Subject: Powered hip exoskeleton for walkers

Hello,

We hire out and sell equipment to hill walkers. Many of our older customers tire on climbs, and we want to offer them a powered hip exoskeleton, worn round the waist and on both thighs, that helps each leg swing. We expect to sell 3,000 a year. The factory cost should stay under 700 euros.

One model must fit everybody: 86 to 120 cm round the hips, 50 to 65 cm round the thigh, and different leg lengths, all set by hand without tools. At its widest setting it may be 55 cm across. With batteries it should weigh 2.45 kg.

Each hip needs 20 N m at peak, and the device must still help at 480 degrees per second. The thigh has to rise 100 degrees forward and go 30 back, and move 10 degrees inward and 30 outward. The leg parts should also swing well aside while the wearer puts it on.

With the power off, people must be able to walk home in it. One press of a button must free both legs, and no fault may ever hold a leg.

We want five hours of walking, with batteries that can be changed without switching off. Our chargers are for 14.4 V. It will be used in rain, so IP54, and between -10 and 40 °C.

The factory we have in mind makes small parts in light metal and plastic. It can't cast magnesium, and it has no furnace for heat-treating aluminium.

Please tell us plainly if any of this can't be met.

Regards,
Product manager, walking equipment

The designer's answer:

**What 20 N m means on a body**

Twenty newton metres at the hip have to end as a push on the thigh. I want the cuff low for a small push, but clear of the knee. With its centre about 245 mm below the hip axis, measured square to the push, the thigh feels 20/0.245 = 82 N. At the top of a 30 mm height adjustment the lever is 215 mm and the push 93 N, so 93 N is the largest push on the cuff. The reaction goes into the pelvis, so the frame needs a belt that holds it in height and angle.

The drives could sit at the back and pull the thighs with cables. A cable only pulls, so each hip would need two of them, with their friction. I put a drive at each hip instead, and join the two by a stiff frame round the back. Nothing then crosses the belly except the belt's straps and buckle.

**A drive that can be walked in when it is dead**

A flat outer-rotor motor that fits beside the hip, 71 mm across, gives 2.7 N m at peak and 0.9 N m steadily. Used directly, it is short by a factor of seven. A reducer of 50:1 would allow a much smaller motor, but the wearer would feel the rotor's inertia 2,500-fold with the power off. One planetary stage of 8:1 keeps that to 64-fold: sun 12 teeth, planets 36, ring 84, module 0.5. At 95% it gives 2.7 × 8 × 0.95 = 20.5 N m at peak and 6.8 N m steadily. The gears lie almost wholly inside the stator, whose bore is 49 mm, so they add little width.

Speed follows from the 14.4 V supply. The winding gives 0.125 N m/A and has 0.52 ohm. At 11 N m it takes 11.6 A and loses 6.0 V; the other 8.4 V turn the hip at 480 degrees per second. The full 20 N m is there up to about 200, with a cold winding. There is no brake, and the motor's bridge is open unless it is driven, so a dead hip swings.

The push lies about 134 mm inward of the main bearing, which tilts the output by 93 × 0.134 = 12.5 N m. A 40 × 50 bearing and a 17 × 26 one, 16.7 mm apart between centres, carry that as about 750 N on the smaller. That is hard work for a thin bearing.

Three 3 mm dowels on a 17 mm radius take the torque into the output link, 392 N each; six M3 screws only clamp. The link's solid root meets lugs on the gear housing at 120 degrees forward and 64 back. The stator is bonded to that aluminium housing, which leads its heat into the arm: 7.2² × 0.52 = 27 W at the steady torque.

**Getting from the side of the hip to the front of the thigh**

The leg also moves sideways, so a free hinge hangs under the link. The drive torque crosses its 5 mm pin: at most 20 N m over 28.4 mm between bush centres is 704 N, or 14 MPa on a bush 10 mm long. From there a lever starts flat beside the thigh and twists a quarter turn to lie in front of it. Milled from solid it would need a block of several kilograms. I have it forged in 7075 instead, and aged at the forge, because the factory can't do that. The band is about 30 mm wide and 3.5 to 6.5 thick; I estimate 135 MPa at peak, still to be tested.

On the tip, a glass-filled nylon rail guides an acetal slider that carries the thigh plate. A latch with two square teeth drops into one of five pairs of notches, 7.5 mm apart.

**A frame that widens but doesn't twist**

The hips often work against each other, so the frame sees torsion. Milled arms would be stiff, but at 3,000 a year and 700 euros they cost too much machine time. I die-cast arms and rear bar in A380, with 1.8 mm walls and crossed ribs inside. Magnesium would be lighter; the factory can't cast it. A screwed back plate closes the bar's middle to a box. How far frame and tongues still twist at 20 N m has to be worked out.

Each arm ends in a 24 × 8 mm tongue of extruded 7075 that runs in a cast sleeve in the bar. A clamp screw would need a tool or a big knob, and could slip. A hand lever turns a cam into one of four seats, 10 mm apart. The cam is round about its pin, so a pull on the arm can't turn it. The tongue lies at 60 degrees to the fore-and-aft line, so its 30 mm of travel widen the frame by 26 mm a side. At full width 42 mm of tongue stay in the sleeve.

The belt's two wings stick to a polypropylene stiffener behind the lumbar pad by hook and loop, and are let out as the frame widens. A nylon bracket, screwed against pads on each arm and sewn to the belt, takes the hip's reaction.

**Supply, wires and rain**

Both hips at peak draw about 44 A, and one pack of four 18650 cells gives 30 A. So there are two, one in each belt pouch, each with its own fuse and switch; that also lets one be changed while the other works. The main board sits in the bar, and a driver board under each hip cap. Two power wires, the bus and the pack's pair lie side by side in the tongue's groove: 8.4 mm of wire in 10 mm. Slack over the main board pays out with the width. No wire crosses a hip or the hinge. Either power key throws a latch that opens both pack switches without the processor.

The drives and the main board's room are sealed with silicone parts and beads of sealant. The arms simply drain, and their key boards have sealed switches and potted sockets.

**Building and servicing it**

Carrier, rotor and housing are assembled as one drive, which goes into the arm from the wearer's side after the driver board. The motor is plugged in through the opening that the cap then closes. Tongue, leads and cover follow, then sleeve and lock. Both sides are screwed into the bar, which already holds the main board, and the back plate goes on. The belt wings are sewn complete before they meet the frame. The thigh levers, on their hinge pins, and the packs come last. For service, the sealant under cap and back plate peels off and is renewed; the hip pads pull off for washing.

**Check against the request**

- Hips 86 to 120 cm: missed at the upper end. The belt closes from about 78 to over 135, but the frame opens to only 412 mm between the output links and about 340 between the hip pads, and hips of 120 cm can be broader than that. The tongues need more travel, and the belt's stiffener more length, so that the wings still stick to it. 550 − 494 leaves 56 mm of width for this; whether that is enough must be measured on broad wearers, and the tongues' length and room beside the main board have to be worked out.
- Thighs 50 to 65 cm: met; the strap closes below 45 and lets out to 75.
- Leg lengths: not shown; the cuff's 30 mm of travel must be tried on short and long thighs.
- Setting without tools: met for width, belt, cuff height and straps.
- Width 55 cm: met; 442 mm over the hips when closed, 494 at the widest.
- Mass 2.45 kg: missed. I estimate 2.8 kg with both packs; aluminium castings are the price of this factory. To the buyer: is 2.8 kg acceptable, or may another factory cast the frame in magnesium? That takes a third off some 0.75 kg of castings, and at about 2.55 kg still misses.
- 20 N m: not shown. The 20.5 N m rest on a guessed 95%, and at 100 °C the winding, then 0.68 ohm, takes all 14.4 V at 21 A. Efficiency and the packs' voltage under load must be measured; a motor with more copper may be needed. On one pack the controller halves the torque.
- Help at 480 degrees per second: met by calculation, with 11 N m cold and about 8 at 100 °C.
- Forward and back: met, 120 and 64 degrees against 100 and 30.
- Sideways: met outward, 115 degrees, which also clears the leg parts for putting on. Inward there are 15 degrees, but only while the other leg gives the cuff room; the 10 asked for aren't shown in walking, and the gap between the cuffs has to be worked out.
- Walking unpowered: nothing locks; the drag is to be tested.
- One press frees both legs: met by the circuit, except after the faults below.
- No fault holds a leg: missed. A fault opens the bridge, but a shorted transistor in it would still make the motor drag, by up to 64 × 0.125²/0.52 = 1.9 N m per rad/s. Two of each motor's three leads need switches that block both ways and open on a fault or without power; their heat and their room on the driver board have to be worked out. Jammed gears would hold the leg outright, so the link also needs a coupling that lets go.
- Five hours: to be tested. Two packs hold 86 Wh, so the mean draw may be 17 W, which means light help most of the time.
- Changing batteries while on: met, as one pack keeps working.
- 14.4 V: met by the packs. To the buyer: do the chargers end at 16.8 V, as four lithium-ion cells need?
- IP54: missed; the packs' plugs stand beside the pouch's flap, open to rain, and need a seal. The rest is to be tested.
- -10 to 40 °C: to be tested.
- 700 euros: not costed. Casting the frame, sawing tongues from an extrusion and using most pieces on either side serve it.

Besides these misses, two weak spots remain. The small carrier bearing's life must be tested. And the sleeve's 0.15 mm of play a side lets the tongue twist by 0.3/24 rad, which moves the hip, 169 mm from the tongue's axis, by about 2 mm either way; a pad that the lock lever wedges tight in the sleeve should take that up, as a sprung one would give under the hip's torque.

**A leg that can drag, and a frame too narrow**

The model that follows doesn't yet have the motor switches, the coupling, the longer travel with its longer belt stiffener, or the seals on the packs' plugs. All hold up its release: a dragging or jammed leg can trip a walker, one model must fit everybody, and it will be used in rain. The mass waits for the buyer's answer.

design.py (build123d, millimetres) builds the pieces and their assembly, and ends with product, the parts list, where each made piece names the folder of its shop programs. Its other words: bodies: what moves as one, the first standing still; joins: how the copies of a body hold; joints: a tree, each at 0 in the pose drawn; stops: copies that meet at the end of a range; couples: gears, screws, belts and cables; followers: pushed along until they touch; springs: their two ends; cables: drawn only; order: each copy with the way it comes from, and how far; show: about six seconds of the product at work; stands: false if it is held, hung or bolted down; mounted: what a wall, door or bench holds; slings: cloth or cord fast to two bodies; limbs: a latch, tab or flap that bends as part of its piece; yearly: how many are made in a year; spec: the ratings, loads, sizes and flows of such a product; drives: what moves each axis; tools: tool points with their payload. Part 1 of 3:

FILE: design.py
"""Hip-assist exoskeleton: a belt and frame round the pelvis, a geared drive at each hip, and a lever to each thigh.

The wearer faces -x, with the left hip at -y. The pieces of a hip are drawn in its own frame: x to the back, y up,
z outward from the face of the output link.
"""
import math
from functools import cache
from typing import NamedTuple

from build123d import *


# ---------------------------------------------------------------- skeleton
HIP_HEIGHT, HIP_HALF_SPAN, TOE = 304, 180, 5
HINGE_DROP, HINGE_OUT = 58, 5
TIP_FOOT, TIP_LEAN = (-112, -303.3, -126), 7
FLEXION, EXTENSION = 120, 64  # 184 degrees from stop to stop, for folding
ADDUCTION, ABDUCTION = 15, 115  # from the pose as drawn; the lever folds out until it lies on the housing
WIDTH_TRAVEL, NOTCH_PITCH, CUFF_TRAVEL, CUFF_STEPS = 30, 10, 30, 4
DRAFT = 1.5
M2_CLEAR, M25_CLEAR, M3_CLEAR, M2_HEAD, M25_HEAD, M3_HEAD = 2.3, 2.7, 3.2, 4.48, 5.6, 6.72  # the heads: ISO 10642

# ---------------------------------------------------------------- side arm
RIM, ARM_WALL, FLANGE_EXTRA, COVER_WALL = 10.5, 1.8, 0.9, 1.4  # the extra thickens the lower edge
ARM_FLAT, ARM_BEND, ARM_SWEEP, ARM_RUN = 6, 135, 55, 13  # the inner face: flat, an arc round the pelvis, a short straight
HUB_R, HUB_TOP, ARM_BLEND = 43, 37.5, 6
HUB_SKIN = [(HUB_R, RIM), (42.6, 19), (41.8, 26), (40.2, 32.5), (38.6, 36), (37, HUB_TOP)]
HUB_ROOM = [(41.3, RIM), (40.9, 19), (40.1, 25.8), (39, 30.8), (37.8, 33.3), (36.2, 34.3)]
ARM_ROWS = [  # front edge x, y; rear edge x, y; depth
    (-27, -24, -12, -16, 7), (-43, -10, -16, -4, 12), (-49, 12, -12, 12, 16), (-50, 34, -5, 32, 18.5),
    (-48, 56, -2, 50, 19), (-41, 80, 4, 67, 19), (-19, 101, 15, 82, 19), (11, 118, 33, 95, 19),
    (45, 136, 58, 110, 19), (79, 156, 86, 124, 21.5), (107, 168, 110, 132, 28), (130, 170, 130, 134, 36), (156, 170, 156, 134, 37)]
ARM_SECTION = [(1, -0.45), (1, -0.2), (1, 0), (1, 0.2), (0.99, 0.42), (0.94, 0.64), (0.82, 0.81), (0.6, 0.93), (0.32, 0.985)]  # shares of half width and depth
CHANNEL_END, WIRE_WAY, SEAL_R, SEAL_Z, SEAL_SIZE = 10, (9, 25), (40.7, 44.2), 11.6, (19.2, 14.6)  # the seal is a tenth larger than the way
RIB, RIB_LIFT = 2, 3.6  # crossed ribs carry the arm's torsion; the wires lie between them and the cover
ARM_RIBS = [[(-5, 41), (-48, 64), (-31, 67), (6, 70), (3, 91), (28, 90), (28, 125), (58, 109), (62, 148), (88, 123), (97, 166), (117, 142)],
            [(-31, 67), (-1, 45.5)], [(-31, 67), (3, 91), (27, 106.5)],
            [(0, 62), (-11, 81), (16, 81), (11, 113), (43, 100), (45, 137), (73, 117), (79, 158), (102, 129), (117, 162)]]
RIB_FILLS = [(-10, 42, 4.4), (-27, 68.5, 6), (-7, 82.5, 4.6), (-0.3, 66.6, 5.6), (7, 79, 7.4), (7.5, 92, 5), (17, 88.5, 5), (34, 104.6, 4), (93.5, 133.5, 9.4)]  # x, y, diameter: where the die would have a thin blade
RING_R, RING_SEAT, OPENING_R = 36, 35.9, 31.2
CAP_R, CAP_EDGE, CAP_CROWN, CAP_WALL = 33.6, 38.1, 39.6, 1.2
COVER_SINK, COVER_DRAIN = 0.15, (-44.5, 13)
COVER_SCREWS = [(-37, 38), (-10, 52), (57, 118), (88, 134)]
STRIP_AT, STRIP_SLOPE, STRIP_LEAN = (-15, 93, 17.5), 35, 3
STRIP_LENGTH, STRIP_WIDTH, STRIP_THICK = 60, 11, 1.5
WINDOW_LENGTH, WINDOW_WIDTH, KEY_REACH = 48, 8.6, 2.3  # the keys end 0.2 over their switches
KEYS, KEY_SIZE, LAMP, STRIP_POSTS, POST_HEIGHT = (1.5, 10.5), (7.5, 5.5), 21.5, (-20.5, 17), 5.5
BRACKET_AT, BRACKET_SLOPE, BRACKET_SEAT, BRACKET_TOP, BRACKET_WALL, BRACKET_ROOF = (24, 101), 33, 12, 4.5, 1.6, 2
BRACKET_MIDDLE, BRACKET_SIZES, BRACKET_FLANGE = 3.5, ((64, 30), (48, 28)), (3, 1.4)  # at the belt, and at the arm, whose two rims it spans
BRACKET_SPAN, BRACKET_RIB = 10, (1.2, 19, 11)  # a cross rib each side of the middle: thickness, depth and the rise of its arch
RIM_PADS, RIM_PAD_LENGTH = [(-1, -8.7, 2.3), (1, -8.6, 2.3), (-1, 14.9, 1.6), (1, 15.7, 1.6)], 7  # over the ends of the bracket's ribs: side, y and width
BRACKET_FEET, BRACKET_HOLE, LEAD_HOLE, LEAD_SLIT = [(-14, 0), (14, 0)], (0, BRACKET_MIDDLE), 6.4, 2  # the pack's lead is laid in through the slit, with its plugs on

# ---------------------------------------------------------------- hip drive
MODULE, SUN_TEETH, PLANET_TEETH, RING_TEETH, SHIFT, BACKLASH = 0.5, 12, 36, 84, 0.3, 0.04
RATIO = 1 + RING_TEETH / SUN_TEETH
ORBIT = MODULE * (SUN_TEETH + PLANET_TEETH) / 2
PLANET_ANGLES, POST_ANGLES, POST_CIRCLE, POST_D, POST_THREAD = (0, 120, 240), (60, 180, 300), 16, 7, (2.5, 0.45, 6.5, 7.5)
HOUSING_TURN = (EXTENSION - FLEXION) / 2  # puts the housing's lugs opposite the middle of the hip's range
DRIVE_TURN = HOUSING_TURN + 60  # turns the cable way and the board toward the arm, one flange screw further on
ROOT_R, ROOT_HALF, LUG_R, LUG_WIDTH, BOSS_R, BOSS_CORNER = 33, 35, 36.5, 15, 27.2, 5.5  # the link's root meets a lug at each end of the range; the half and the width in degrees
OUTPUT_FACE, OUTPUT_CIRCLE, OUTPUT_ANGLES = 4, 12, range(30, 360, 60)
DOWEL_D, DOWEL_LENGTH, DOWEL_CIRCLE, DOWEL_Z, DOWEL_FITS = 3, 8, 17, 1.8, (2.98, 3.1)  # three dowels take the torque from carrier to link
MAIN_BEARING, TOP_BEARING, ROTOR_BEARING, SUN_BEARING = (40, 50, 6), (17, 26, 5), (10, 15, 4), (5, 11, 5)  # 6708, 6803, 6700, 685
BEARING_PRESS = 0.01
MAIN_Z, SUN_Z, CARRIER_TOP, GEAR_Z, GEAR_WIDTH = 5, 6, 11.8, 12.1, 7
LID_Z, LID_TOP, TOP_Z, SUN_END, SUN_TOP, SUN_THREAD = 19.4, 21.9, 22.2, 6.1, 27.8, (3, 0.5, 4.8, 5.6)
PIN_D, PIN_LENGTH, PIN_Z, PIN_FITS, NEEDLE_D = 4, 14, 7.5, (3.98, 4.02), 7  # the pins are tight in the carrier, and slip into the lid
PLANET_BORE = 7.02  # the race of a K4x7x7 cage, which runs with clearance on an m6 pin
RING_GEAR_D, RING_PRESS, RING_GEAR_Z, KNURL = 46.5, 0.04, (12.2, 19.9), 3  # the ground part centres the ring, and its knurled foot takes the torque
PILOT_R, FLANGE_R, FLANGE_Z, FLANGE_CIRCLE, FLANGE_ANGLES = 41.75, 41.72, (9.5, 12), 38.7, range(0, 360, 60)
RETAINER_D, RETAINER_BORE, RETAINER_CIRCLE, RETAINER_ANGLES, RETAINER_THICK = 63, 47.6, 28.5, range(90, 360, 120), 1
STATOR_D, STATOR_BORE, STATOR_Z, STACK_Z, SLOTS, TURNS_BORE = 65, 49, (13, 27), (15, 25), 36, 52.4
ROTOR_BORE, ROTOR_D, ROTOR_SEAT_D, ROTOR_Z, DISC_Z = 66, 71, 68.6, 15, (27.6, 29)
VENT_CIRCLE, VENT_D, VENT_ANGLES = 21, 16, range(0, 360, 60)
MAGNET_D, MAGNET_THICK, MAGNET_Z = 8, 2.5, 28.2
ANGLE_RING, ANGLE_RING_Z = (32, 38, 1), 21.5  # a magnet on the carrier, from which the driver board reads the hip's own angle
GUARD_GAP, GUARD_WALL, GUARD_HALF, GUARD_NOTCH, GUARD_ROOF = 0.6, 0.9, 21, (8.5, 14.5), (25, 19.5)  # the half in degrees; the notch: half width and top; the roof: half width and edge
GUARD_PEGS, GUARD_PEG = (38.2, 18.5), (2, 1.5)  # radius and angle from the cable way; diameter and depth
DRIVER_R, DRIVER_Z, DRIVER_NOTCH, DRIVER_CIRCLE, DRIVER_ANGLES, SMALL_BOARD = 36, 31.1, 21, 33.5, (30, 150, 270), 1

# ---------------------------------------------------------------- output link and hinge
LINK_R, LINK_THICK, LINK_WALL, DISH_R, DISH_DEPTH, OUTPUT_SEAT, OUTPUT_RECESS = 41, 9, 2.2, 18, 2.4, 2.3, 6
LINK_PILOT, LINK_HUB, FORK_CORNER, HINGE_BORE, BUSH_BORE = 20.03, 21.6, 2.6, 4.98, 6.98
POCKET_R, POCKET_CORNER, NECK = 39.3, 2.6, (0.4, 7.4)
KNUCKLE_R, KNUCKLE_WIDTH, KNUCKLE_PLAY, HINGE_LENGTH, HINGE_PIN, BUSH_D, BUSH_LENGTH = 5, 18, 0.2, 44, 5, 7, 10
FORK_ROOT, SHOULDER, SHOULDER_CORNER, HEEL = 6.8 - HINGE_DROP, -6.1 - HINGE_DROP, 1.6, 5.3

# ---------------------------------------------------------------- lever
TIP_WIDTH, TIP_THICK, TIP_LENGTH, TIP_EDGE, TIP_STOCK = 24, 8, 80, 2.8, 1
LEVER_ROWS = [  # middle x, y, z; width, thickness; how far the face has turned to the front
    (-3, -61, 5, 30, 6.5, 0), (-8, -72, 5, 31, 5.7, 2), (-18, -90, 4.5, 31, 4.9, 8), (-30, -110, 2.5, 31, 4.7, 17),
    (-44, -129, -2, 30, 4.6, 25), (-60, -145, -11, 31.5, 4.5, 32), (-79, -158, -24, 33, 4.2, 40), (-95, -167, -40, 33, 3.9, 49),
    (-107, -173, -57, 33, 3.6, 59), (-116, -179, -75, 33, 3.5, 68), (-122, -186, -93, 33, 3.5, 75),
    (-126, -195, -110, 31, 4, 82), (-127, -208, -122, 27, 6, 88)]  # 20 N m stresses the band to 135 MPa at most, and the rated torque to 46
TIP_POCKET = (11.5, 70.5, 10, 6)  # under the rail: from, to, width, depth
INSERT_LENGTH, INSERT_WIDTH, INSERT_THICK, INSERT_LIP, INSERT_PEGS, PEG_HOLE = 48, 14, 1.2, 5, (17, 41), (3, 2.5)

# ---------------------------------------------------------------- cuff
RAIL_SPAN, RAIL_WIDTH, RAIL_THICK, RAIL_SCREWS, RAIL_THREAD = (2, 96), 21, 4.4, (6.5, 75.5), (3, 0.5, 4.8, 5.6)
SLIDER_AT, SLIDER_LENGTH, SLIDER_WIDTH, SLIDER_NECK, SLIDER_THICK, SLIDER_SCREWS, INSERT_D = 26, 30, 14, 7, 2.4, (-9, 9), 4
LATCH_HALF, LATCH_THICK, LATCH_ROOT, LATCH_LIFT, LATCH_TAB = 10.4, 1.6, 4, 7, (16.5, -1, 6.4)  # the lift in degrees; the tab: half width, from, to
TOOTH_AT, TOOTH_LENGTH, TOOTH_INNER, TOOTH_TIP, TOOTH_PLAY = 12, 3, 8.3, 2.8, 0.2  # the latch's two teeth reach through the plate into the rail's edges
CUFF_AT, PLATE_FACE, PLATE_WALL, PLATE_HEIGHT, PLATE_HALF, PLATE_SWEEP = 42, 4.6, 2.4, 70, 41, 42
PLATE_SLOT = (28.5, 33.5)
WEBBING, WEBBING_THICK, PAD_THICK, CLOTH, BINDING, BINDING_THICK = 38, 1.2, 5, 1.5, 7, 0.5
LAYER, FOLD = WEBBING_THICK + 0.4, 2.5  # from one layer of a strap to the next; the room in a bare fold
THIGH_BUCKLE, THIGH_BUCKLE_AT, BUCKLE_BAR = 56, (60, -60), 3
CUFF_DEPTH, CUFF_INNER = 145, 42

# ---------------------------------------------------------------- width slide and rear bar
TONGUE_HEIGHT, TONGUE_IN = 152, 6
TONGUE_SPAN, TONGUE_WIDTH, TONGUE_THICK, GROOVE = (-27, 72), 24, 8, (10, 4)
TONGUE_SCREWS = [(x, y) for x in (-21, -7) for y in (-8.4, 8.4)]
STOP_PIN, STOP_BORE, SLIDE_PLAY, TONGUE_RECESS = (67, 2), 1.98, 0.15, (5.8, 3)
COLLAR, SLEEVE_END, SLEEVE_FRONT, SLEEVE_SKIN, GUIDE_WALL, EAR = 24, 74, -6.6, 1.3, 1.6, (19.5, 22.5)
SLEEVE_SCREWS = [(x, y) for x in (30, 62) for y in (-17.6, 17.6)]
LOCK_PIN, LOCK_R, LOCK_HALF, LOCK_HEEL, LOCK_GRIP, LOCK_LIP, LOCK_OPEN, LOCK_BORE, EAR_BORE = (8, 9), 3.9, 19.3, 3.98, 15.5, 3.5, 114, 4.1, 3.98
CAM_R, CAM_HALF, CAM_FLAT, SEAT, SEAT_CORNER, SEAT_DEPTH = 6.4, 2.9, 4.5, (8.2, 10.4), 2.1, 1.8
DETENT_AT, DETENT_R, DETENT_NOTCH = 16.9, 5.2, 1.4  # a collar at each end of the lock's hub, and half the width of its notch
BALL_D, SPRING_D, SPRING_WIRE, SPRING_FREE = 4, 3.8, 0.5, 8.5
BAR_HALF, BAR_BACK, BAR_WALL, BAR_STRAIGHT, BACK_WALL, BACK_RIM = 23.5, 14.5, 1.8, 50, 2, 1.3
BAR_RIB, BAR_CROSSES = 2.6, (41.5, 66, 93)
BAR_SEAL_AT, BAR_SEAL, BAR_SEAL_SLOT = 38.5, (-1.2, 20.6, 14.2, 3), (3.7, 8.2, 1.5)  # from the rim: front, back, half height, thickness; the slot's place and size
BACK_SCREWS = [(y, z) for y in (-40, 40) for z in (-17, 17)]
BELT_SCREWS = [(y, z) for y in (-10, 10) for z in (-12, 12)]
MAIN_BOARD, MAIN_BOARD_X, MAIN_THICK = (66, 39), 173, 1.6
MAIN_SCREWS = [(y, z) for y in (-29.5, 29.5) for z in (-14.5, 14.5)]

# ---------------------------------------------------------------- antenna pod
POD_TOP, POD_FOOT, POD_HEIGHT, POD_DEPTH, POD_WALL = 90, 62, 15, 10, 1.2
POD_PEGS, POD_PEG, POD_DRAIN, ANTENNA = 42.5, (2, 1.2), 1.5, (40, 7, 0.2)
COAX, COAX_HOLE, COAX_AT, COAX_DROP = 1.13, 3.2, (-32, -19), -1.5  # the holes pass a U.FL plug; the drop into the pod is from its middle

# ---------------------------------------------------------------- sockets, by their mouths, and wires
# Supply: XT30, two poles at 5. Motor and main sockets: MR30, three poles at 3.5. Both bear 15 A steadily and 30 A at peak, and take 18 AWG. The others: JST SH
DRIVER_SOCKETS = {"supply": (-11.8, 8), "motor": (12.8, 8), "bus": (0, 19), "keys": (-23.5, 5), "thermistor": (24.4, 5)}
XT30_POLES, MR30_POLES, PLUG_LENGTH, PLUG_THICK, SIGNAL_AXIS = (-2.5, 2.5), (-3.5, 0, 3.5), 10, 5.2, 1.5
MAIN_SOCKET, MAIN_BUS, RADIO_SOCKET, KEY_SOCKET, WIRE = (1.5, 11.6), (-6.6, 1), (29.5, -5.5, 3.3), 0, 1.6

# ---------------------------------------------------------------- belt
# Each wing is lined with loop cloth, and sticks on the hook tape of the stiffener, behind the lumbar pad. It is let out by up to 41 as the frame is widened, or
# taken in by 16. Inside its pads the belt then closes from 780, the girth of the pelvis under a waist of 680, to over 1350
BELT_BACK, BELT_THICK, BELT_HOLE, WING_START, STIFFENER = 143, 3, 3.2, 30, (240, 56, 1.2)
STRAP_LAP, CUFF_LAP = 36, 26  # webbing is box-stitched over these lengths
BELT_STEPS = [44, (60, -30), 36, (85, -55), 48, (40, -22), 108, (30, -40), 15]  # from the middle of the back to the left tip
BELT_LOW, BELT_WAIST, BELT_HIGH, WING_HIGH = 371, 415, 486, 439
STRAP_HEIGHT, WAIST_BUCKLE, WAIST_BUCKLE_AT, WAIST_BUCKLE_TURN = 417, 66, (-166, -73), 120
PACK, PACK_Z, FLAP_WIDTH, FLAP_AT, FLAP_TOP, FLAP_TIP, FLAP_TAB = (76, 20.4, 72), 378, 40, 62, 478, 414, 44


# ================================================================ helpers
def sin(degrees):
    return math.sin(math.radians(degrees))


def cos(degrees):
    return math.cos(math.radians(degrees))


def polar(radius, degrees):
    return radius * cos(degrees), radius * sin(degrees)


def evened(rows, count, size):
    """Rows at even steps along a smooth curve through the given ones; the first `size` numbers of a row measure the way."""
    steps = [math.dist(a[:size], b[:size]) for a, b in zip(rows, rows[1:])]
    rates = [[(v - u) / h for u, v in zip(a, b)] for a, b, h in zip(rows, rows[1:], steps)]
    inner = [[(p * k + q * h) / (h + k) if p * q > 0 else 0 for p, q in zip(a, b)] for a, b, h, k in zip(rates, rates[1:], steps, steps[1:])]
    slopes, out = [rates[0], *inner, rates[-1]], []
    for i in range(count):
        s, k = i * sum(steps) / (count - 1), 0
        while k < len(steps) - 1 and s > steps[k]:
            s, k = s - steps[k], k + 1
        t, h = s / steps[k], steps[k]
        out.append([(1 + 2 * t) * (1 - t) ** 2 * a + t * (1 - t) ** 2 * h * p + t * t * (3 - 2 * t) * b + t * t * (t - 1) * h * q
                    for a, b, p, q in zip(rows[k], rows[k + 1], slopes[k], slopes[k + 1])])
    return out


def outline(corners, plane=Plane.XY):
    """A sketch through corners (x, y), or (x, y, r) where the corner is rounded."""
    with BuildSketch() as sketch:
        Polygon(*[(c[0], c[1]) for c in corners], align=None)
        for x, y, r in [c for c in corners if len(c) > 2 and c[2]]:
            fillet(sketch.vertices().sort_by_distance((x, y, 0))[0], r)
    face = sketch.sketch.face()
    return plane * (face if face.normal_at().Z > 0 else -face)


def half_section(corners):
    """The sketch of a round piece: corners are (radius, z)."""
    return outline(corners, Plane.XZ)


def drilled(diameter, depth, point=True):
    """What a drill takes out below z = 0."""
    r = diameter / 2
    return Solid.revolve(half_section([(0, 0.01), (r, 0.01), (r, -depth), (0, -depth - 0.6 * r * point)]), 360, Axis.Z)


def tapped(diameter, pitch, thread, depth):
    """A blind thread at its major diameter, with the tap drill's hole under it."""
    r, core = diameter / 2, (diameter - pitch) / 2
    corners = [(0, 0.3), (r, 0.3), (r, -thread), (core, -thread), (core, -depth), (0, -depth - 0.6 * core)]
    return Solid.revolve(half_section(corners), 360, Axis.Z)


def countersunk(diameter, head, depth):
    """A clearance hole with a 90 degree countersink at z = 0."""
    r, top = diameter / 2, head / 2
    return Solid.revolve(half_section([(0, 0.5), (top, 0.5), (top, 0), (r, r - top), (r, -depth), (0, -depth)]), 360, Axis.Z)


def drafted(sketch, height, angle=DRAFT):
    """A sketch drawn out along its normal (against it, if the height is negative), narrowing by the draft."""
    face = sketch.face()
    return Solid.extrude_taper(face if height > 0 else -face, face.normal_at() * height, angle)


def boss(diameter, height, angle=DRAFT):
    """A drafted post of that diameter at z = 0, which grows toward its root at z = height."""
    return Solid.make_cone(diameter / 2, diameter / 2 + height * sin(angle), height)


def slot(length, width, z=0.0):
    with BuildSketch(Plane.XY.offset(z)) as sketch:
        SlotOverall(length, width)
    return sketch.sketch.face()


def oblong(x0, x1, y0, y1, r=0.0, z=0.0):
    return outline([(x0, y0, r), (x1, y0, r), (x1, y1, r), (x0, y1, r)], Plane.XY.offset(z))


def sector(radius, start, end, z=0.0):
    with BuildSketch(Plane.XY.offset(z)) as sketch:
        with BuildLine():
            CenterArc((0, 0), radius, start, end - start)
            Polyline(polar(radius, end), (0, 0), polar(radius, start))
        make_face()
    return sketch.sketch.face()


def corners_at(sketch, radius):
    return [v for v in sketch.vertices() if abs(math.hypot(v.X, v.Y) - radius) < 0.01]


def block(x0, x1, y0, y1, z0, z1):
    return Solid.make_box(x1 - x0, y1 - y0, z1 - z0, Plane((x0, y0, z0)))


def gear(teeth, shift, tip, root, thinned):
    """Involute teeth of 20 degrees, one of them on +x; tip and root are in modules from the shifted pitch circle."""
    pitch_r = MODULE * teeth / 2
    base_r, tip_r, root_r = pitch_r * cos(20), pitch_r + MODULE * (shift + tip), pitch_r + MODULE * (shift - root)
    involute = lambda r: math.tan(a := math.acos(min(base_r / r, 1))) - a
    thick = MODULE * (math.pi / 2 + 2 * shift * sin(20) / cos(20)) - thinned
    half = lambda r: math.degrees(thick / 2 / pitch_r + involute(pitch_r) - involute(r))
    low, step = max(base_r, root_r), 360 / teeth
    flank = [low, (low + tip_r) / 2, tip_r]
    gap = [(low, half(low)), (root_r, half(low)), (root_r, step - half(low)), (low, step - half(low))]
    with BuildLine() as tooth:
        ThreePointArc([polar(r, -half(r)) for r in flank])
        Line(polar(tip_r, -half(tip_r)), polar(tip_r, half(tip_r)))
        ThreePointArc([polar(r, half(r)) for r in flank[::-1]])
        Polyline([polar(*p) for p in (gap if low > root_r else gap[1:3])])
    return Face(Wire([edge.rotate(Axis.Z, k * step) for k in range(teeth) for edge in tooth.edges()]))


class Course(NamedTuple):
    """The middle line of a band: a start, a heading, and steps that are lengths or (radius, angle), left turns positive."""
    x: float
    y: float
    heading: float
    steps: list

    def lengths(self):
        return [s[0] * math.radians(abs(s[1])) if isinstance(s, tuple) else s for s in self.steps]

    def length(self, count=None):
        return sum(self.lengths()[:count])

    def at(self, way, left=0.0):
        """x, y and heading so far along it; beyond its ends it runs straight on."""
        x, y, h = self.x, self.y, self.heading
        for step, length in zip(self.steps, self.lengths()):
            run = min(max(way, 0), length)
            if isinstance(step, tuple):
                r, to = math.copysign(step[0], step[1]), h + step[1] * run / length
                x, y, h = x + r * (sin(to) - sin(h)), y + r * (cos(h) - cos(to)), to
            else:
                x, y = x + run * cos(h), y + run * sin(h)
            way -= run
        return x + way * cos(h) - left * sin(h), y + way * sin(h) + left * cos(h), h

    def place(self, way, left=0.0, z=0.0):
        x, y, h = self.at(way, left)
        return Location((x, y, z), h)

    def beside(self, left):
        return Course(*self.at(0, left), [(s[0] - left * math.copysign(1, s[1]), s[1]) if isinstance(s, tuple) else s for s in self.steps])

    def way_beside(self, way, left):
        return way - left * math.radians(self.at(way)[2] - self.heading)

    def between(self, start, end):
        steps, way = [], 0
        for step, length in zip(self.steps, self.lengths()):
            if (run := min(way + length, end) - max(way, start)) > 1e-6:
                steps.append((step[0], step[1] * run / length) if isinstance(step, tuple) else run)
            way += length
        return Course(*self.at(start), steps)

    def back(self):
        x, y, h = self.at(self.length())
        return Course(x, y, h + 180, [(s[0], -s[1]) if isinstance(s, tuple) else s for s in self.steps[::-1]])

    def looped(self, side, bar, reach, tail):
        """Goes on round a bar of that thickness (side 1: to the left), back along it for reach, and lies on itself for tail."""
        t, slant = WEBBING_THICK, 25
        slope = (bar + t - LAYER - 4 * t * (1 - cos(slant))) / sin(slant)
        return self._replace(steps=[*self.steps, ((bar + t) / 2, 180 * side), reach, (2 * t, slant * side), slope, (2 * t, -slant * side), tail])

    def doubled(self, side, bar, length, reach=2):
        """Goes on round a bar, or a bare fold, of that thickness, and then lies on itself for length: a strap's spare."""
        loop = self.looped(side, bar, reach, 0)
        run = math.sqrt(math.dist(loop.at(loop.length())[:2], self.at(self.length())[:2]) ** 2 - LAYER**2)
        return self._replace(steps=[*loop.steps[:-1], *self.back().between(run, run + length).beside(-side * LAYER).steps])

    def sketch(self, thick, z=0.0):
        marks = [self.length(k) for k in range(len(self.steps) + 1)]
        with BuildSketch(Plane.XY.offset(z)) as sketch:
            with BuildLine():
                for left in (thick / 2, -thick / 2):
                    for step, a, b in zip(self.steps, marks, marks[1:]):
                        p, q, r = (self.at(way, left)[:2] for way in (a, (a + b) / 2, b))
                        ThreePointArc(p, q, r) if isinstance(step, tuple) else Line(p, r)
                for way in (0, marks[-1]):
                    Line(self.at(way, thick / 2)[:2], self.at(way, -thick / 2)[:2])
            make_face()
        return sketch.sketch


def routed(corners):
    """A course through corners (x, y, r); the first and the last have no r."""
    headings = [math.degrees(math.atan2(b[1] - a[1], b[0] - a[0])) for a, b in zip(corners, corners[1:])]
    steps = [math.dist(corners[0][:2], corners[1][:2])]
    for corner, onward, a, b in zip(corners[1:], corners[2:], headings, headings[1:]):
        turn = (b - a + 180) % 360 - 180
        cut = corner[2] * abs(sin(turn / 2) / cos(turn / 2))
        steps[-1] -= cut
        steps += [(corner[2], turn), math.dist(corner[:2], onward[:2]) - cut]
    return Course(*corners[0], headings[0], steps)


def inset(corners, by):
    """The corners (x, y, r) of an open line, moved to its left."""
    ways = [Vector(b[0] - a[0], b[1] - a[1]).normalized() for a, b in zip(corners, corners[1:])]
    out = []
    for (x, y, r), p, q in zip(corners, ways[:1] + ways, ways + ways[-1:]):
        move = Vector(-p.Y - q.Y, p.X + q.X) * by / (1 + p.dot(q))
        out.append((x + move.X, y + move.Y, r and max(r - math.copysign(by, p.cross(q).Z), 2)))
    return out


class Panel(NamedTuple):
    """A flat-cut piece of cloth, stood upright along a course. Its corners are (way along the course, z, r); holes (way, z, diameter)."""
    course: Course
    thick: float
    corners: list
    holes: list = ()

    def edging(self, side, line):
        """The binding on its left (1) or right (-1) face, along that much of its edge."""
        left = side * (self.thick + BINDING_THICK) / 2
        line = [(self.course.way_beside(way, left), z, r) for way, z, r in line]
        return Panel(self.course.beside(left), BINDING_THICK, line + inset(line, BINDING)[::-1])

    def knife(self):
        """The faces of the cut round it, square to the cloth."""
        faces, reach = [], self.thick / 2 + 0.4
        for edge in outline(self.corners).edges():
            count = max(int(edge.length / 4), 4)
            flat = [edge @ (k / count) for k in range(count + 1)]
            sides = [[Vector(*self.course.at(p.X, left)[:2], p.Y) for p in flat] for left in (reach, -reach)]
            faces.append(Face.make_surface_from_curves(*[Edge.make_spline(side, parameters=list(range(count + 1))) for side in sides]))
        return Shell(faces)

    def solid(self):
        ways, heights = [c[0] for c in self.corners], [c[1] for c in self.corners]
        if not any(c[2] for c in self.corners):
            return Solid.extrude(self.course.sketch(self.thick, min(heights)).face(), (0, 0, max(heights) - min(heights)))
        longer = Course(*self.course.at(-2), [2, *self.course.steps, 2]).between(min(ways) + 1, max(ways) + 3)
        cloth = Solid.extrude(longer.sketch(self.thick, min(heights) - 1).face(), (0, 0, max(heights) - min(heights) + 2))
        cloth = min(Compound(cloth.split(self.knife(), Keep.ALL)).solids(), key=lambda part: part.bounding_box(optimal=False).size.Z)
        for way, z, diameter in self.holes:
            cloth -= self.course.place(way, 0, z) * Rot(90, 0, 0) * Solid.make_cylinder(diameter / 2, 20, Plane((0, 0, -10)))
        return cloth


def strap(course, width=WEBBING):
    end = course.length()
    return Panel(course, WEBBING_THICK, [(0, -width / 2, 0), (end, -width / 2, 0), (end, width / 2, 0), (0, width / 2, 0)])


def frame(origin, x_dir, z_dir):
    return Plane(origin, x_dir, z_dir).location


def opposite(place, about="YZ"):
    """The same place on the wearer's right, for a piece that is symmetric about that plane of its own, or mirrored in it."""
    plane, flip = Plane(place), lambda v: Vector(v.X, -v.Y, v.Z)
    return frame(flip(plane.origin), flip(plane.x_dir) * (-1 if about == "YZ" else 1), flip(plane.z_dir) * (-1 if about == "XY" else 1))


def both(*places, about="YZ"):
    """The places on the left, then those on the right."""
    return [*places, *[opposite(p, about) for p in places]]


def spot(place, x=0.0, y=0.0, z=0.0):
    return [round(v, 3) for v in (place * Pos(x, y, z)).position]


def way(place, x=0.0, y=0.0, z=0.0):
    return [round(v, 5) for v in ((place * Pos(x, y, z)).position - place.position).normalized()]


# ================================================================ frames
FLIP = Rot(180, 0, 0)
HIP = frame((0, -HIP_HALF_SPAN, HIP_HEIGHT), (cos(TOE), sin(TOE), 0), (sin(TOE), -cos(TOE), 0))
DRIVE, HOUSING = Rot(0, 0, DRIVE_TURN), Rot(0, 0, HOUSING_TURN)
HINGE = frame((0, -HINGE_DROP, HINGE_OUT), (0, 1, 0), (1, 0, 0))
TIP = frame(TIP_FOOT, (0, 0, -1), (cos(TIP_LEAN), sin(TIP_LEAN), 0))  # x toward the other leg, y up the tip, z toward the thigh
CUFF = TIP * frame((0, CUFF_AT, 0), (0, 0, 1), (0, 1, 0))  # x toward the thigh, y toward the other leg, z up
STRIP = Pos(STRIP_AT) * Rot(0, 0, STRIP_SLOPE) * Rot(STRIP_LEAN - 90, 0, 0)
BRACKET = Pos(*BRACKET_AT) * Rot(0, 0, BRACKET_SLOPE)
ARM_FACE = Course(-200, RIM, 0, [200 + ARM_FLAT, (ARM_BEND, -ARM_SWEEP), ARM_RUN])  # seen from above, in x and z
ARM_END = ARM_FACE.at(ARM_FACE.length(), TONGUE_IN)
SLIDE = Pos(ARM_END[0], TONGUE_HEIGHT, ARM_END[1]) * Rot(0, ARM_SWEEP, 0)  # x into the rear bar, y up, z to the back
LOCK = Pos(LOCK_PIN[0], 0, LOCK_PIN[1]) * Rot(90, 0, 0)
BAR = Pos(0, 0, HIP_HEIGHT + TONGUE_HEIGHT)
BAR_SLIDE = BAR.inverse() * HIP * SLIDE
BAR_FRONT = spot(BAR_SLIDE, SLEEVE_END, 0, SLEEVE_FRONT)[0]
ACROSS = frame((0, 0, 0), (0, 1, 0), (1, 0, 0))  # x to the wearer's right, y up, z to the back


# ================================================================ side arm
def arm_face(x):
    """z of the arm's inner face."""
    turn = min(max(x - ARM_FLAT, 0), ARM_BEND * sin(ARM_SWEEP))
    return RIM - ARM_BEND + math.sqrt(ARM_BEND**2 - turn**2) - max(x - ARM_FLAT - turn, 0) * sin(ARM_SWEEP) / cos(ARM_SWEEP)


def arm_slant(x):
    """How far along z a wall reaches that is 1 thick, measured square to the inner face."""
    return math.hypot(1, arm_face(x + 0.5) - arm_face(x - 0.5))


def on_arm_face(x, y):
    """A place on the arm's inner face, with z toward the wearer."""
    return Pos(x, y, arm_face(x)) * Rot(0, math.degrees(math.asin(max(x - ARM_FLAT, 0) / ARM_BEND)), 0) * FLIP


def arm_loft(wall=0.0):
    rows, wires = evened(ARM_ROWS, 24, 4), []
    for k, (fx, fy, rx, ry, depth) in enumerate(rows):
        a, b = rows[max(k - 1, 0)], rows[min(k + 1, len(rows) - 1)]
        front, rear = Vector(fx, fy), Vector(rx, ry)
        across = (rear - front).normalized()
        front += across * wall / across.cross(Vector(b[0] - a[0], b[1] - a[1]).normalized()).length
        rear -= across * (wall and wall + FLANGE_EXTRA) / across.cross(Vector(b[2] - a[2], b[3] - a[3]).normalized()).length
        x, half = (fx + rx) / 2, (rear - front).length / 2
        high = depth - wall * arm_slant(x)
        points = []
        for side, up in [*[(-s, u) for s, u in ARM_SECTION], (0, 1), *ARM_SECTION[::-1]]:
            p = (front + rear) / 2 + across * side * (half - sin(2.5) * up * high)
            points.append(Vector(p.X, p.Y, arm_face(p.X) + up * high))
        crown = Edge.make_spline(points, parameters=list(range(len(points))))
        wires.append(Wire([crown, Edge.make_line(points[-1], points[0])]))
    return Solid.make_loft(wires)


def hub(profile):
    foot = (profile[0][0] + 0.5, -2)
    with BuildPart() as part:
        with BuildSketch(Plane.XZ):
            with BuildLine():
                Spline(foot, *profile)
                Polyline(profile[-1], (0, profile[-1][1]), (0, foot[1]), foot)
            make_face()
        revolve()
    return part.part


@cache
def arm_inside(lift=0.0, short=0.0):
    """All that lies on the wearer's side of the arm's inner face, or beyond the arm's end."""
    marks = [ARM_FACE.at(s, lift)[:2] for s in (0, ARM_FACE.length(1), ARM_FACE.length(1) + 50, ARM_FACE.length(2), ARM_FACE.length() - short)]
    far = ARM_FACE.at(ARM_FACE.length() - short, 250)[:2]
    with BuildPart() as part:
        with BuildSketch(Plane.XZ):
            with BuildLine():
                ThreePointArc(marks[1:4])
                Polyline(marks[3], marks[4], far, (far[0], -200), (-200, -200), *marks[:2])
            make_face()
        extrude(amount=300, both=True)
        with BuildSketch(Plane.YZ):
            Polygon((-300, -150), (60, -150), (52, RIM + lift), (-300, RIM + lift), align=None)
        extrude(amount=far[0])
    return part.part


@cache
def arm_skin():
    """The outside of arm and hip housing, blended, with the facet for the button strip and the recess for the cap."""
    with BuildPart() as part:
        add([hub(HUB_SKIN), arm_loft()])
        housing = part.faces().filter_by(GeomType.REVOLUTION)[0]
        crown = part.faces().filter_by(GeomType.BSPLINE).sort_by(SortBy.AREA)[-1]
        fillet([e for e in housing.edges() if e in crown.edges()], ARM_BLEND)
        add(STRIP * block(-55, 105, -30, 30, 0, 20), mode=Mode.SUBTRACT)
        add(Pos(0, 0, RING_SEAT) * boss(2 * RING_R + 0.2, 4, 3), mode=Mode.SUBTRACT)
    return part.part


def arm_channel(wall):
    """The hollow of the arm itself, outside the hip housing."""
    with BuildPart() as part:
        add(arm_loft(wall))
        add(STRIP * block(-60, 110, -30, 30, -wall, 20), mode=Mode.SUBTRACT)
        add(boss(2 * (HUB_R + wall - ARM_WALL) - 1.2, 45), mode=Mode.SUBTRACT)
        extrude(outline([(-60, -10), (CHANNEL_END + wall - 2, -10), (CHANNEL_END + wall, 40), (-60, 40)], Plane.YZ), 70, both=True, mode=Mode.SUBTRACT)
    return part.part


def rib(a, b, thick, low, height):
    """A wall from a to b that stands on its free edge, at z = low(x), and grows thicker upward by a degree a side."""
    across = Vector(a[1] - b[1], b[0] - a[0]).normalized()
    half = lambda up: across * (thick / 2 + up * sin(1))
    ends = [[Vector(x, y, low(x) + up) + half(up) * side for up, side in ((0, -1), (0, 1), (height, 1), (height, -1))] for x, y in (a, b)]
    return Solid.make_loft([Wire.make_polygon(end) for end in ends], True)


def arm_ribs():
    with BuildPart() as part:
        add([rib(a, b, RIB, arm_face, 50) for line in ARM_RIBS for a, b in zip(line, line[1:])])
        knots = {(*corner, 3.6) for line in ARM_RIBS for corner in line[1:]}
        add([Pos(x, y, arm_face(x) - 3) * boss(diameter, 53, 1) for x, y, diameter in [*knots, *RIB_FILLS]])
        add([arm_inside(RIB_LIFT), SLIDE * block(TONGUE_SPAN[0] - 1, 90, -30, 30, -60, TONGUE_THICK / 2 + 0.2)], mode=Mode.SUBTRACT)
        add(arm_inside(RIB_LIFT + 3) & SLIDE * block(TONGUE_SPAN[0] - 22, 90, -30, 30, -60, 60), mode=Mode.SUBTRACT)  # where the wires rise to the tongue
        add([BRACKET * Pos(x, y, BRACKET_SEAT) * FLIP * boss(7, 8) for x, y in BRACKET_FEET], mode=Mode.SUBTRACT)
    return part.part


@cache
def arm_hollow():
    """What the die's core forms: the cup for the drive, the channel, and the cable way between them, less bosses and ribs."""
    with BuildPart() as channel:
        add(arm_channel(ARM_WALL))
        add(arm_ribs(), mode=Mode.SUBTRACT)
        for x, y in COVER_SCREWS:  # bosses for the cover, long enough for a screw square to it
            lean = 6 * max(x - ARM_FLAT, 0) / ARM_BEND
            post = Pos(x + lean / 2, y, arm_face(x) + 34) * drafted(slot(7.9 + lean, 7.8), -40)
            add(post - arm_inside(COVER_WALL), mode=Mode.SUBTRACT)
        add([BRACKET * Pos(x, y, BRACKET_SEAT) * boss(7, 22) for x, y in BRACKET_FEET], mode=Mode.SUBTRACT)
        for y in {y for x, y in TONGUE_SCREWS}:  # two ribs that the tongue is screwed to
            seat = Pos(0, TONGUE_HEIGHT + y, 0) * drafted(oblong(ARM_END[0] - 16, 170, -3.6, 3.6, 2), -70, 1)
            add(seat - SLIDE * block(-90, 90, -30, 30, -60, TONGUE_THICK / 2), mode=Mode.SUBTRACT)
    with BuildPart() as part:
        add(hub(HUB_ROOM))
        add([DRIVE * Pos(*polar(FLANGE_CIRCLE + 1.2, a), RIM + 0.5) * boss(6.6, 28, 1.2) for a in FLANGE_ANGLES], mode=Mode.SUBTRACT)
        add([DRIVE * Pos(*polar(DRIVER_CIRCLE + 1, a), DRIVER_Z + SMALL_BOARD) * boss(8.4, 4, 5) for a in DRIVER_ANGLES], mode=Mode.SUBTRACT)
        add(DRIVE * drafted(oblong(-WIRE_WAY[0], WIRE_WAY[0], 36, 48, 2), WIRE_WAY[1]))
        add(channel.part)
    return part.part


def arm_window(length):
    """The opening under the button strip, as the die's slide forms it."""
    return Solid.extrude(STRIP * slot(WINDOW_LENGTH, WINDOW_WIDTH, -ARM_WALL - 0.3), (*polar(length, STRIP_SLOPE + 90), 0))


def arm_pads():
    """They stand on the arm's rims, and the belt bracket's screws draw its roof against them."""
    pad = lambda width: Rot(0, 0, STRIP_SLOPE - BRACKET_SLOPE) * drafted(oblong(-RIM_PAD_LENGTH / 2, RIM_PAD_LENGTH / 2, -width / 2, width / 2, 0.5, RIM), BRACKET_TOP - RIM)
    return [(BRACKET * Pos(side * BRACKET_SPAN, y) * pad(width)) & arm_inside() for side, y, width in RIM_PADS]


@cache
def make_side_arm_left():
    with BuildPart() as part:
        add(arm_skin())
        add(arm_hollow(), mode=Mode.SUBTRACT)
        add(arm_inside(), mode=Mode.SUBTRACT)
        add(arm_pads())
        with Locations((0, 0, FLANGE_Z[1] - 2)):  # pilot for the drive's flange
            Cylinder(PILOT_R, 4, mode=Mode.SUBTRACT)
        with Locations((0, 0, RING_SEAT)):
            Cylinder(OPENING_R, 10, mode=Mode.SUBTRACT)
        add(arm_window(ARM_WALL + 1), mode=Mode.SUBTRACT)
        add([place * tapped(*thread) for place, thread in arm_threads()], mode=Mode.SUBTRACT)
    return part.part


def arm_threads():
    """Each tapped hole: its place, with z out of the hole, and diameter, pitch, depth of thread and of drill."""
    return [*[(DRIVE * Pos(*polar(FLANGE_CIRCLE, a), FLANGE_Z[1]) * FLIP, (2.5, 0.45, 6.5, 8)) for a in FLANGE_ANGLES],
            *[(DRIVE * Pos(*polar(DRIVER_CIRCLE, a), DRIVER_Z + SMALL_BOARD) * FLIP, (2, 0.4, 4.5, 5.2)) for a in DRIVER_ANGLES],
            *[(on_arm_face(x, y) * Pos(0, 0, -COVER_WALL), (2, 0.4, 5.5, 6.5)) for x, y in COVER_SCREWS],
            *[(BRACKET * Pos(x, y, BRACKET_SEAT) * FLIP, (3, 0.5, 7.8, 9)) for x, y in BRACKET_FEET],
            *[(SLIDE * Pos(x, y, TONGUE_THICK / 2) * FLIP, (3, 0.5, 5.8, 6.6)) for x, y in TONGUE_SCREWS]]


def make_side_arm_right():
    return mirror(make_side_arm_left(), Plane.YZ)


@cache
def cover_moulding():
    with BuildPart() as part:
        add(arm_channel(ARM_WALL + 0.25))
        add(arm_inside(COVER_WALL), mode=Mode.INTERSECT)
        add(arm_inside(0, 0.3), mode=Mode.SUBTRACT)
        with Locations(BRACKET * Pos(0, 0, RIM)):
            with Locations(BRACKET_FEET):  # for the belt bracket's feet
                Cylinder(3.9, 20, mode=Mode.SUBTRACT)
            with Locations(BRACKET_HOLE):  # for the pack's lead, with a slit to the edge
                Cylinder(3.5, 20, mode=Mode.SUBTRACT)
                Box(LEAD_SLIT, 25, 20, align=(Align.CENTER, Align.MIN, Align.CENTER), mode=Mode.SUBTRACT)
        with Locations((*COVER_DRAIN, RIM)):  # lets rain out at the channel's foot
            Cylinder(1.2, 10, mode=Mode.SUBTRACT)
    return part.part


@cache
def make_arm_cover_left():
    with BuildPart() as part:
        add(cover_moulding())
        add([on_arm_face(x, y) * Pos(0, 0, -COVER_SINK) * countersunk(M2_CLEAR, M2_HEAD, 3) for x, y in COVER_SCREWS], mode=Mode.SUBTRACT)
    return part.part


def make_arm_cover_right():
    return mirror(make_arm_cover_left(), Plane.YZ)


def seal_notches():
    """Narrower than the keys' wires, the supply pair and the bus that they grip."""
    return [drafted(oblong(x0, x1, 30, 50, 0, SEAL_Z), high, 5) for x0, x1, high in ((-7.6, -5.8, 1.5), (-4.9, -1.9, 1.9), (-1.1, 0.2, 1.9))]


def make_wire_seal():
    """Shuts the wires' way from the arm into the hip housing; the arm's cover squeezes it."""
    with BuildSketch(Plane.XY.offset(SEAL_Z)) as section:
        Circle(SEAL_R[1])
        Circle(SEAL_R[0], mode=Mode.SUBTRACT)
        with Locations((0, SEAL_R[0])):
            Rectangle(SEAL_SIZE[0], 10, mode=Mode.INTERSECT)
    with BuildPart() as part:
        add(drafted(section.sketch, SEAL_SIZE[1]))
        add(seal_notches(), mode=Mode.SUBTRACT)
    return part.part


def make_hip_ring():
    with BuildPart() as part:
        revolve(half_section([(CAP_R + 0.2, RING_SEAT), (RING_R, RING_SEAT), (RING_R - 0.05, CAP_EDGE, 0.6), (CAP_R + 0.25, CAP_EDGE, 0.3)]))
    return part.part


def make_hip_cap():
    spigot, inner = OPENING_R - 0.1, OPENING_R - 1.3
    with BuildPart() as part:
        with BuildSketch(Plane.XZ):
            with BuildLine():
                TangentArc((0, CAP_CROWN), (CAP_R - 0.1, CAP_EDGE), tangent=(1, 0))
                TangentArc((0, CAP_CROWN - CAP_WALL), (inner - 0.1, CAP_EDGE - CAP_WALL + 0.2), tangent=(1, 0))
                Polyline((CAP_R - 0.1, CAP_EDGE), (CAP_R, RING_SEAT), (spigot, RING_SEAT), (spigot - 0.1, RING_SEAT - 0.8),
                         (inner, RING_SEAT - 0.8), (inner - 0.1, CAP_EDGE - CAP_WALL + 0.2))
                Line((0, CAP_CROWN), (0, CAP_CROWN - CAP_WALL))
            make_face()
        revolve()
    return part.part


def make_button_strip():
    with BuildPart() as part:
        add(drafted(slot(STRIP_LENGTH, STRIP_WIDTH), STRIP_THICK, 5))
        fillet(part.faces().sort_by(Axis.Z)[-1].edges(), 0.8)
        for x in STRIP_POSTS:
            add(Pos(x, 0, -POST_HEIGHT) * boss(4.4, POST_HEIGHT))
            add(Pos(x, 0, -POST_HEIGHT) * FLIP * drilled(1.7, POST_HEIGHT + 0.5, False), mode=Mode.SUBTRACT)
        with BuildSketch():
            with Locations([(x, 0) for x in KEYS]):
                SlotOverall(*KEY_SIZE)
            with Locations((LAMP, 0)):
                Circle(1.6)
        extrude(amount=STRIP_THICK, mode=Mode.SUBTRACT)
    return part.part


def make_key_pad():
    """Two keys and the lamp's window on one silicone mat; the key board squeezes its two legs, which hold it tight under the strip."""
    with BuildPart() as part:
        with BuildSketch():
            SlotOverall(WINDOW_LENGTH - 0.6, WINDOW_WIDTH - 0.8)
            with Locations([(x, 0) for x in STRIP_POSTS]):
                Circle(2.4, mode=Mode.SUBTRACT)
        extrude(amount=-1)
        for x in KEYS:
            add(Pos(x, 0) * drafted(slot(KEY_SIZE[0] - 0.4, KEY_SIZE[1] - 0.4), STRIP_THICK + 0.5, 4))
            add(Pos(x, 0, KEY_REACH - POST_HEIGHT) * boss(2.4, POST_HEIGHT - KEY_REACH - 1, 4))
        add(Pos(LAMP, 0, STRIP_THICK) * FLIP * boss(2.7, STRIP_THICK, 4))
        for x in (-16.2, sum(KEYS) / 2):
            add(drafted(oblong(x - 1, x + 1, -3, 3, 0.5, -1), 1 - 1.1 * POST_HEIGHT, 3))
    return part.part


def make_key_board():
    with BuildPart() as part:
        with BuildSketch():
            SlotOverall(WINDOW_LENGTH - 0.6, WINDOW_WIDTH - 0.6)
            with Locations([(x, 0) for x in STRIP_POSTS]):
                Circle(1.2, mode=Mode.SUBTRACT)
        extrude(amount=SMALL_BOARD)
    return part.part


def bracket_shell(wall=0.0, roof=0.0):
    """The belt bracket's pod, from the belt to the arm."""
    ends = [slot(length - 2 * wall, width - 2 * wall, z).outer_wire() for (length, width), z in zip(BRACKET_SIZES, (BRACKET_BASE, BRACKET_TOP - roof))]
    return Pos(0, BRACKET_MIDDLE) * Solid.make_loft(ends, True)


def bracket_room():
    """The inside of the pod, less two arched ribs that lead the pull of its screws to the arm's pads."""
    (thick, deep, rise), half, ceiling = BRACKET_RIB, BRACKET_SIZES[0][1] / 2, BRACKET_TOP - BRACKET_ROOF
    with BuildPart() as ribs:
        add([Pos(x, BRACKET_MIDDLE) * drafted(oblong(-thick / 2, thick / 2, -half, half, 0, ceiling), -deep, 0.5) for x in (-BRACKET_SPAN, BRACKET_SPAN)])
        with BuildSketch(Plane.YZ):
            with BuildLine():
                arch = SagittaArc((BRACKET_MIDDLE - half, ceiling - deep), (BRACKET_MIDDLE + half, ceiling - deep), rise)
                Line(arch @ 0, arch @ 1)
            make_face()
        extrude(amount=2 * BRACKET_SPAN, both=True, mode=Mode.SUBTRACT)
    with BuildPart() as part:
        add(bracket_shell(BRACKET_WALL, BRACKET_ROOF))
        fillet(part.faces().sort_by(Axis.Z)[-1].edges(), 0.6)
        add(ribs.part, mode=Mode.SUBTRACT)
    return part.part


def bracket_hollow():
    """The pod's room, the holes for its screws, and the lead's way: a notch at the belt, a hole toward the arm, and the slit between them."""
    x, y = BRACKET_HOLE
    edge = BRACKET_MIDDLE + BRACKET_SIZES[0][1] / 2 + BRACKET_FLANGE[0] + 2
    return [bracket_room(), *[Pos(*foot, BRACKET_SEAT) * FLIP * boss(3.3, 12, 0.6) for foot in BRACKET_FEET],
            Pos(x, y, BRACKET_TOP) * FLIP * boss(LEAD_HOLE, BRACKET_ROOF + 0.1), drafted(oblong(x - 4, x + 4, edge - 10, edge, 0, BRACKET_BASE), 6, 5),
            drafted(oblong(x - LEAD_SLIT / 2 - 0.6, x + LEAD_SLIT / 2 + 0.6, y, edge, 0, BRACKET_BASE), BRACKET_TOP - BRACKET_BASE, 1)]


def make_belt_bracket():
    (length, width), (brim, thick) = BRACKET_SIZES[0], BRACKET_FLANGE
    with BuildPart() as part:
        add(bracket_shell())
        fillet(part.faces().sort_by(Axis.Z)[-1].edges(), 0.8)
        add(Pos(0, BRACKET_MIDDLE) * drafted(slot(length + 2 * brim, width + 2 * brim, BRACKET_BASE), thick, 3))  # sewing flange
        add([Pos(x, y, BRACKET_SEAT) * FLIP * boss(6.8, BRACKET_SEAT - BRACKET_TOP) for x, y in BRACKET_FEET])
        add(bracket_hollow(), mode=Mode.SUBTRACT)
    return part.part


# ================================================================ width slide and rear bar
def tongue_section():
    half, thick, (wide, deep) = TONGUE_WIDTH / 2, TONGUE_THICK / 2, GROOVE
    return [(-half, -thick), (-wide / 2, -thick), (-wide / 2, deep - thick), (wide / 2, deep - thick), (wide / 2, -thick), (half, -thick), (half, thick), (-half, thick)]

def make_tongue():
    """An extrusion with a groove for the leads, and four seats for the lock's cam."""
    with BuildPart() as part:
        extrude(outline(tongue_section(), Plane.YZ.offset(TONGUE_SPAN[0])), TONGUE_SPAN[1] - TONGUE_SPAN[0])
        with Locations([Pos(x, y, -TONGUE_THICK / 2) * FLIP for x, y in TONGUE_SCREWS]):
            CounterBoreHole(M3_CLEAR / 2, TONGUE_RECESS[0] / 2, TONGUE_RECESS[1])
        with BuildSketch(Plane.XY.offset(TONGUE_THICK / 2)):
            with Locations([(x, 0) for x in lock_seats()]):
                RectangleRounded(*SEAT, SEAT_CORNER)
        extrude(amount=-SEAT_DEPTH, mode=Mode.SUBTRACT)
        with Locations(Pos(STOP_PIN[0], 0, STOP_PIN[1]) * Rot(90, 0, 0)):
            Cylinder(STOP_BORE / 2, TONGUE_WIDTH, mode=Mode.SUBTRACT)
    return part.part


def lock_seats():
    return range(LOCK_PIN[0], LOCK_PIN[0] + WIDTH_TRAVEL + 1, NOTCH_PITCH)


def sleeve_countersinks():
    return [Pos(x, y, SLEEVE_FRONT) * FLIP * countersunk(M25_CLEAR, M25_HEAD, 2) for x, y in SLEEVE_SCREWS]


BALL_Z = LOCK_PIN[1] - math.sqrt(DETENT_R**2 - DETENT_NOTCH**2) - math.sqrt(BALL_D**2 / 4 - DETENT_NOTCH**2)
BALL_LIFT = BALL_Z + BALL_D / 2 + DETENT_R - LOCK_PIN[1]
SPRING_SEAT = SLEEVE_FRONT + SLEEVE_SKIN
SPRING_LENGTH = BALL_Z - BALL_D / 2 - SPRING_SEAT
DETENTS = [Pos(LOCK_PIN[0], y) for y in (-DETENT_AT, DETENT_AT)]


def sleeve_casting():
    """The tongue's guide, which takes the hip's torque into the bar. Its collar stands out of the bar and carries the lock; the notch in its walls ends the travel."""
    floor, guide, top = -TONGUE_THICK / 2 - SLIDE_PLAY, TONGUE_WIDTH / 2 + SLIDE_PLAY, TONGUE_THICK / 2 + SLIDE_PLAY
    skin, lock = SPRING_SEAT, LOCK_PIN[0]
    wall = lambda x0, x1, ys, z: drafted(oblong(x0, x1, *ys, 0, skin), z - skin, 0.6)
    with BuildPart() as part:
        extrude(oblong(0, COLLAR - 0.2, -EAR[1], EAR[1], 0, SLEEVE_FRONT), SLEEVE_SKIN)
        extrude(oblong(COLLAR - 0.2, SLEEVE_END, 2.2 - BAR_HALF, BAR_HALF - 2.2, 0, SLEEVE_FRONT), SLEEVE_SKIN)
        add(wall(0, SLEEVE_END, (-guide - 1, guide + 1), floor))
        for side in (1, -1):
            span = lambda a, b: sorted((side * a, side * b))
            add([wall(0, SLEEVE_END, span(guide, guide + GUIDE_WALL), top - 0.3), wall(0, GUIDE_WALL, span(guide + 1, EAR[1] - 1), top - 0.6)])
            add([wall(x - 2.2, x + 2.2, span(guide + 1, y), top - 0.5) for x, y in SLEEVE_SCREWS if y > 0])
            add(wall(lock - 2.6, lock + 2.6, span(guide + 1, EAR[0] + 1), BALL_Z + 0.4))  # ties the detent's well to guide and ear
            ear = wall(0, COLLAR - 0.2, span(EAR[1] - GUIDE_WALL, EAR[1]), BAR_BACK)
            add([ear.fillet(4, ear.edges().group_by(Axis.Z)[-1].sort_by(SortBy.LENGTH)[:2]), wall(lock - 3.8, lock + 3.8, span(EAR[0], EAR[1] - 0.6), BAR_BACK - 1)])
            notch = oblong(STOP_PIN[0] - WIDTH_TRAVEL - 1.05, STOP_PIN[0] + 2, *span(guide - 1, guide + GUIDE_WALL + 0.6), 0, top)
            add(drafted(notch, STOP_PIN[1] - 1.4 - top), mode=Mode.SUBTRACT)
        for x, y in SLEEVE_SCREWS:
            add(Pos(x, y, top) * FLIP * boss(5.6, top - skin, 2))
            add(Pos(x, y, SLEEVE_FRONT + 2) * boss(M25_CLEAR, 10, 0.7), mode=Mode.SUBTRACT)
        for place in DETENTS:  # wells for the detents' springs and balls
            add(place * Pos(0, 0, BALL_Z + 0.7) * FLIP * boss(6.6, BALL_Z + 0.7 - skin, 1))
            add(place * Pos(0, 0, skin) * boss(BALL_D, BALL_Z + 0.8 - skin, 0.7), mode=Mode.SUBTRACT)
        add(sleeve_countersinks(), mode=Mode.SUBTRACT)
    return part.part


def make_slide_sleeve():
    with BuildPart() as part:
        add(sleeve_casting())
        with Locations(LOCK):
            Cylinder(EAR_BORE / 2, 2 * EAR[1] + 2, mode=Mode.SUBTRACT)
    return part.part


def make_detent_spring():
    return tube(SPRING_D - 2 * SPRING_WIRE, SPRING_D, SPRING_LENGTH)


def cam_nose():
    """x and z of the edge where the cam's round ends, 30 degrees past the seat's rim."""
    turn = LOCK_OPEN - math.degrees(math.acos(CAM_FLAT / CAM_R))
    return LOCK_PIN[0] - CAM_R * sin(turn), LOCK_PIN[1] - CAM_R * cos(turn)


def lock_casting():
    """Its cam is round about the pin, so that no push or pull on the arm can turn it; when open, the cam's flat passes over the tongue.

    The feet stop it when shut and the heel when open. A sprung ball at each end draws it shut from the last 15 degrees, and keeps it there.
    """
    (x, z), half, r = LOCK_PIN, LOCK_HALF, LOCK_R
    axis, level, top = Axis((x, 0, z), (0, 1, 0)), Plane.XY.offset(z), LOCK_R - 0.1
    disc = lambda y, radius, wide: outline([(x, y - wide - 0.3), (x + radius, y - wide), (x + radius, y + wide), (x, y + wide + 0.3)], level)
    rim = z - math.sqrt(DETENT_R**2 - DETENT_NOTCH**2)
    with BuildPart() as part:
        revolve(disc(0, CAM_R, CAM_HALF), axis)
        add([Pos(x, 0, z) * Rot(0, LOCK_OPEN, 0) * block(-9, 9, -5, 5, -9, -CAM_FLAT), block(x - 9, x + 9, -5, 5, z, z + 9)], mode=Mode.SUBTRACT)
        revolve(disc(0, r, half - 0.3), axis)
        for y in (-DETENT_AT, DETENT_AT):
            revolve(disc(y, DETENT_R, 1.9), axis)
            notch = [(x - 2 * DETENT_NOTCH, rim - DETENT_NOTCH), (x + 2 * DETENT_NOTCH, rim - DETENT_NOTCH), (x, rim + DETENT_NOTCH)]
            extrude(outline(notch, Plane.XZ.offset(-y)), 2.5, both=True, mode=Mode.SUBTRACT)
        add(drafted(oblong(x - LOCK_HEEL, x + 1, -8, 8, 0, z), top, 3))
        add(drafted(oblong(x, x + LOCK_GRIP, 0.4 - half, half - 0.4, 0, z), 2.4, 3))
        add(drafted(oblong(x + LOCK_GRIP - 3, x + LOCK_GRIP, -12, 12, 0, z), BAR_BACK + LOCK_LIP - z, 3))  # lip for the finger, proud of the bar
        add([Pos(x + LOCK_GRIP - 2.5, y, TONGUE_THICK / 2) * boss(3, z - TONGUE_THICK / 2, 4) for y in (-8.5, 8.5)])
    return part.part


def make_lock_lever():
    with BuildPart() as part:
        add(lock_casting())
        with Locations(LOCK):
            Cylinder(LOCK_BORE / 2, 2 * EAR[1], mode=Mode.SUBTRACT)
    return part.part


def bar_sweep(wall=0.0):
    """The bar's body: straight over the outer part of each sleeve, and an arc between."""
    start, bend = (Vector(spot(BAR_SLIDE, x)) for x in (COLLAR - 6, BAR_STRAIGHT))
    turn = 90 - TOE - ARM_SWEEP
    crown = Vector(bend.X - bend.Y * (1 - cos(turn)) / sin(turn), 0)
    flip = lambda p: Vector(p.X, -p.Y)
    half, back = BAR_HALF - wall, BAR_BACK - wall
    lean = lambda z: half - (z - SLEEVE_FRONT) * sin(2.5)
    with BuildPart() as part:
        with BuildLine() as path:
            Line(start, bend)
            ThreePointArc(bend, crown, flip(bend))
            Line(flip(bend), flip(start))
        corners = [(-lean(-20), -20), (lean(-20), -20), (lean(back), back - 1, 7 - wall), (0, back, 100), (-lean(back), back - 1, 7 - wall)]
        sweep(BAR_SLIDE * outline(corners, Plane.YZ.offset(COLLAR - 6)), path.line)
    return part.part
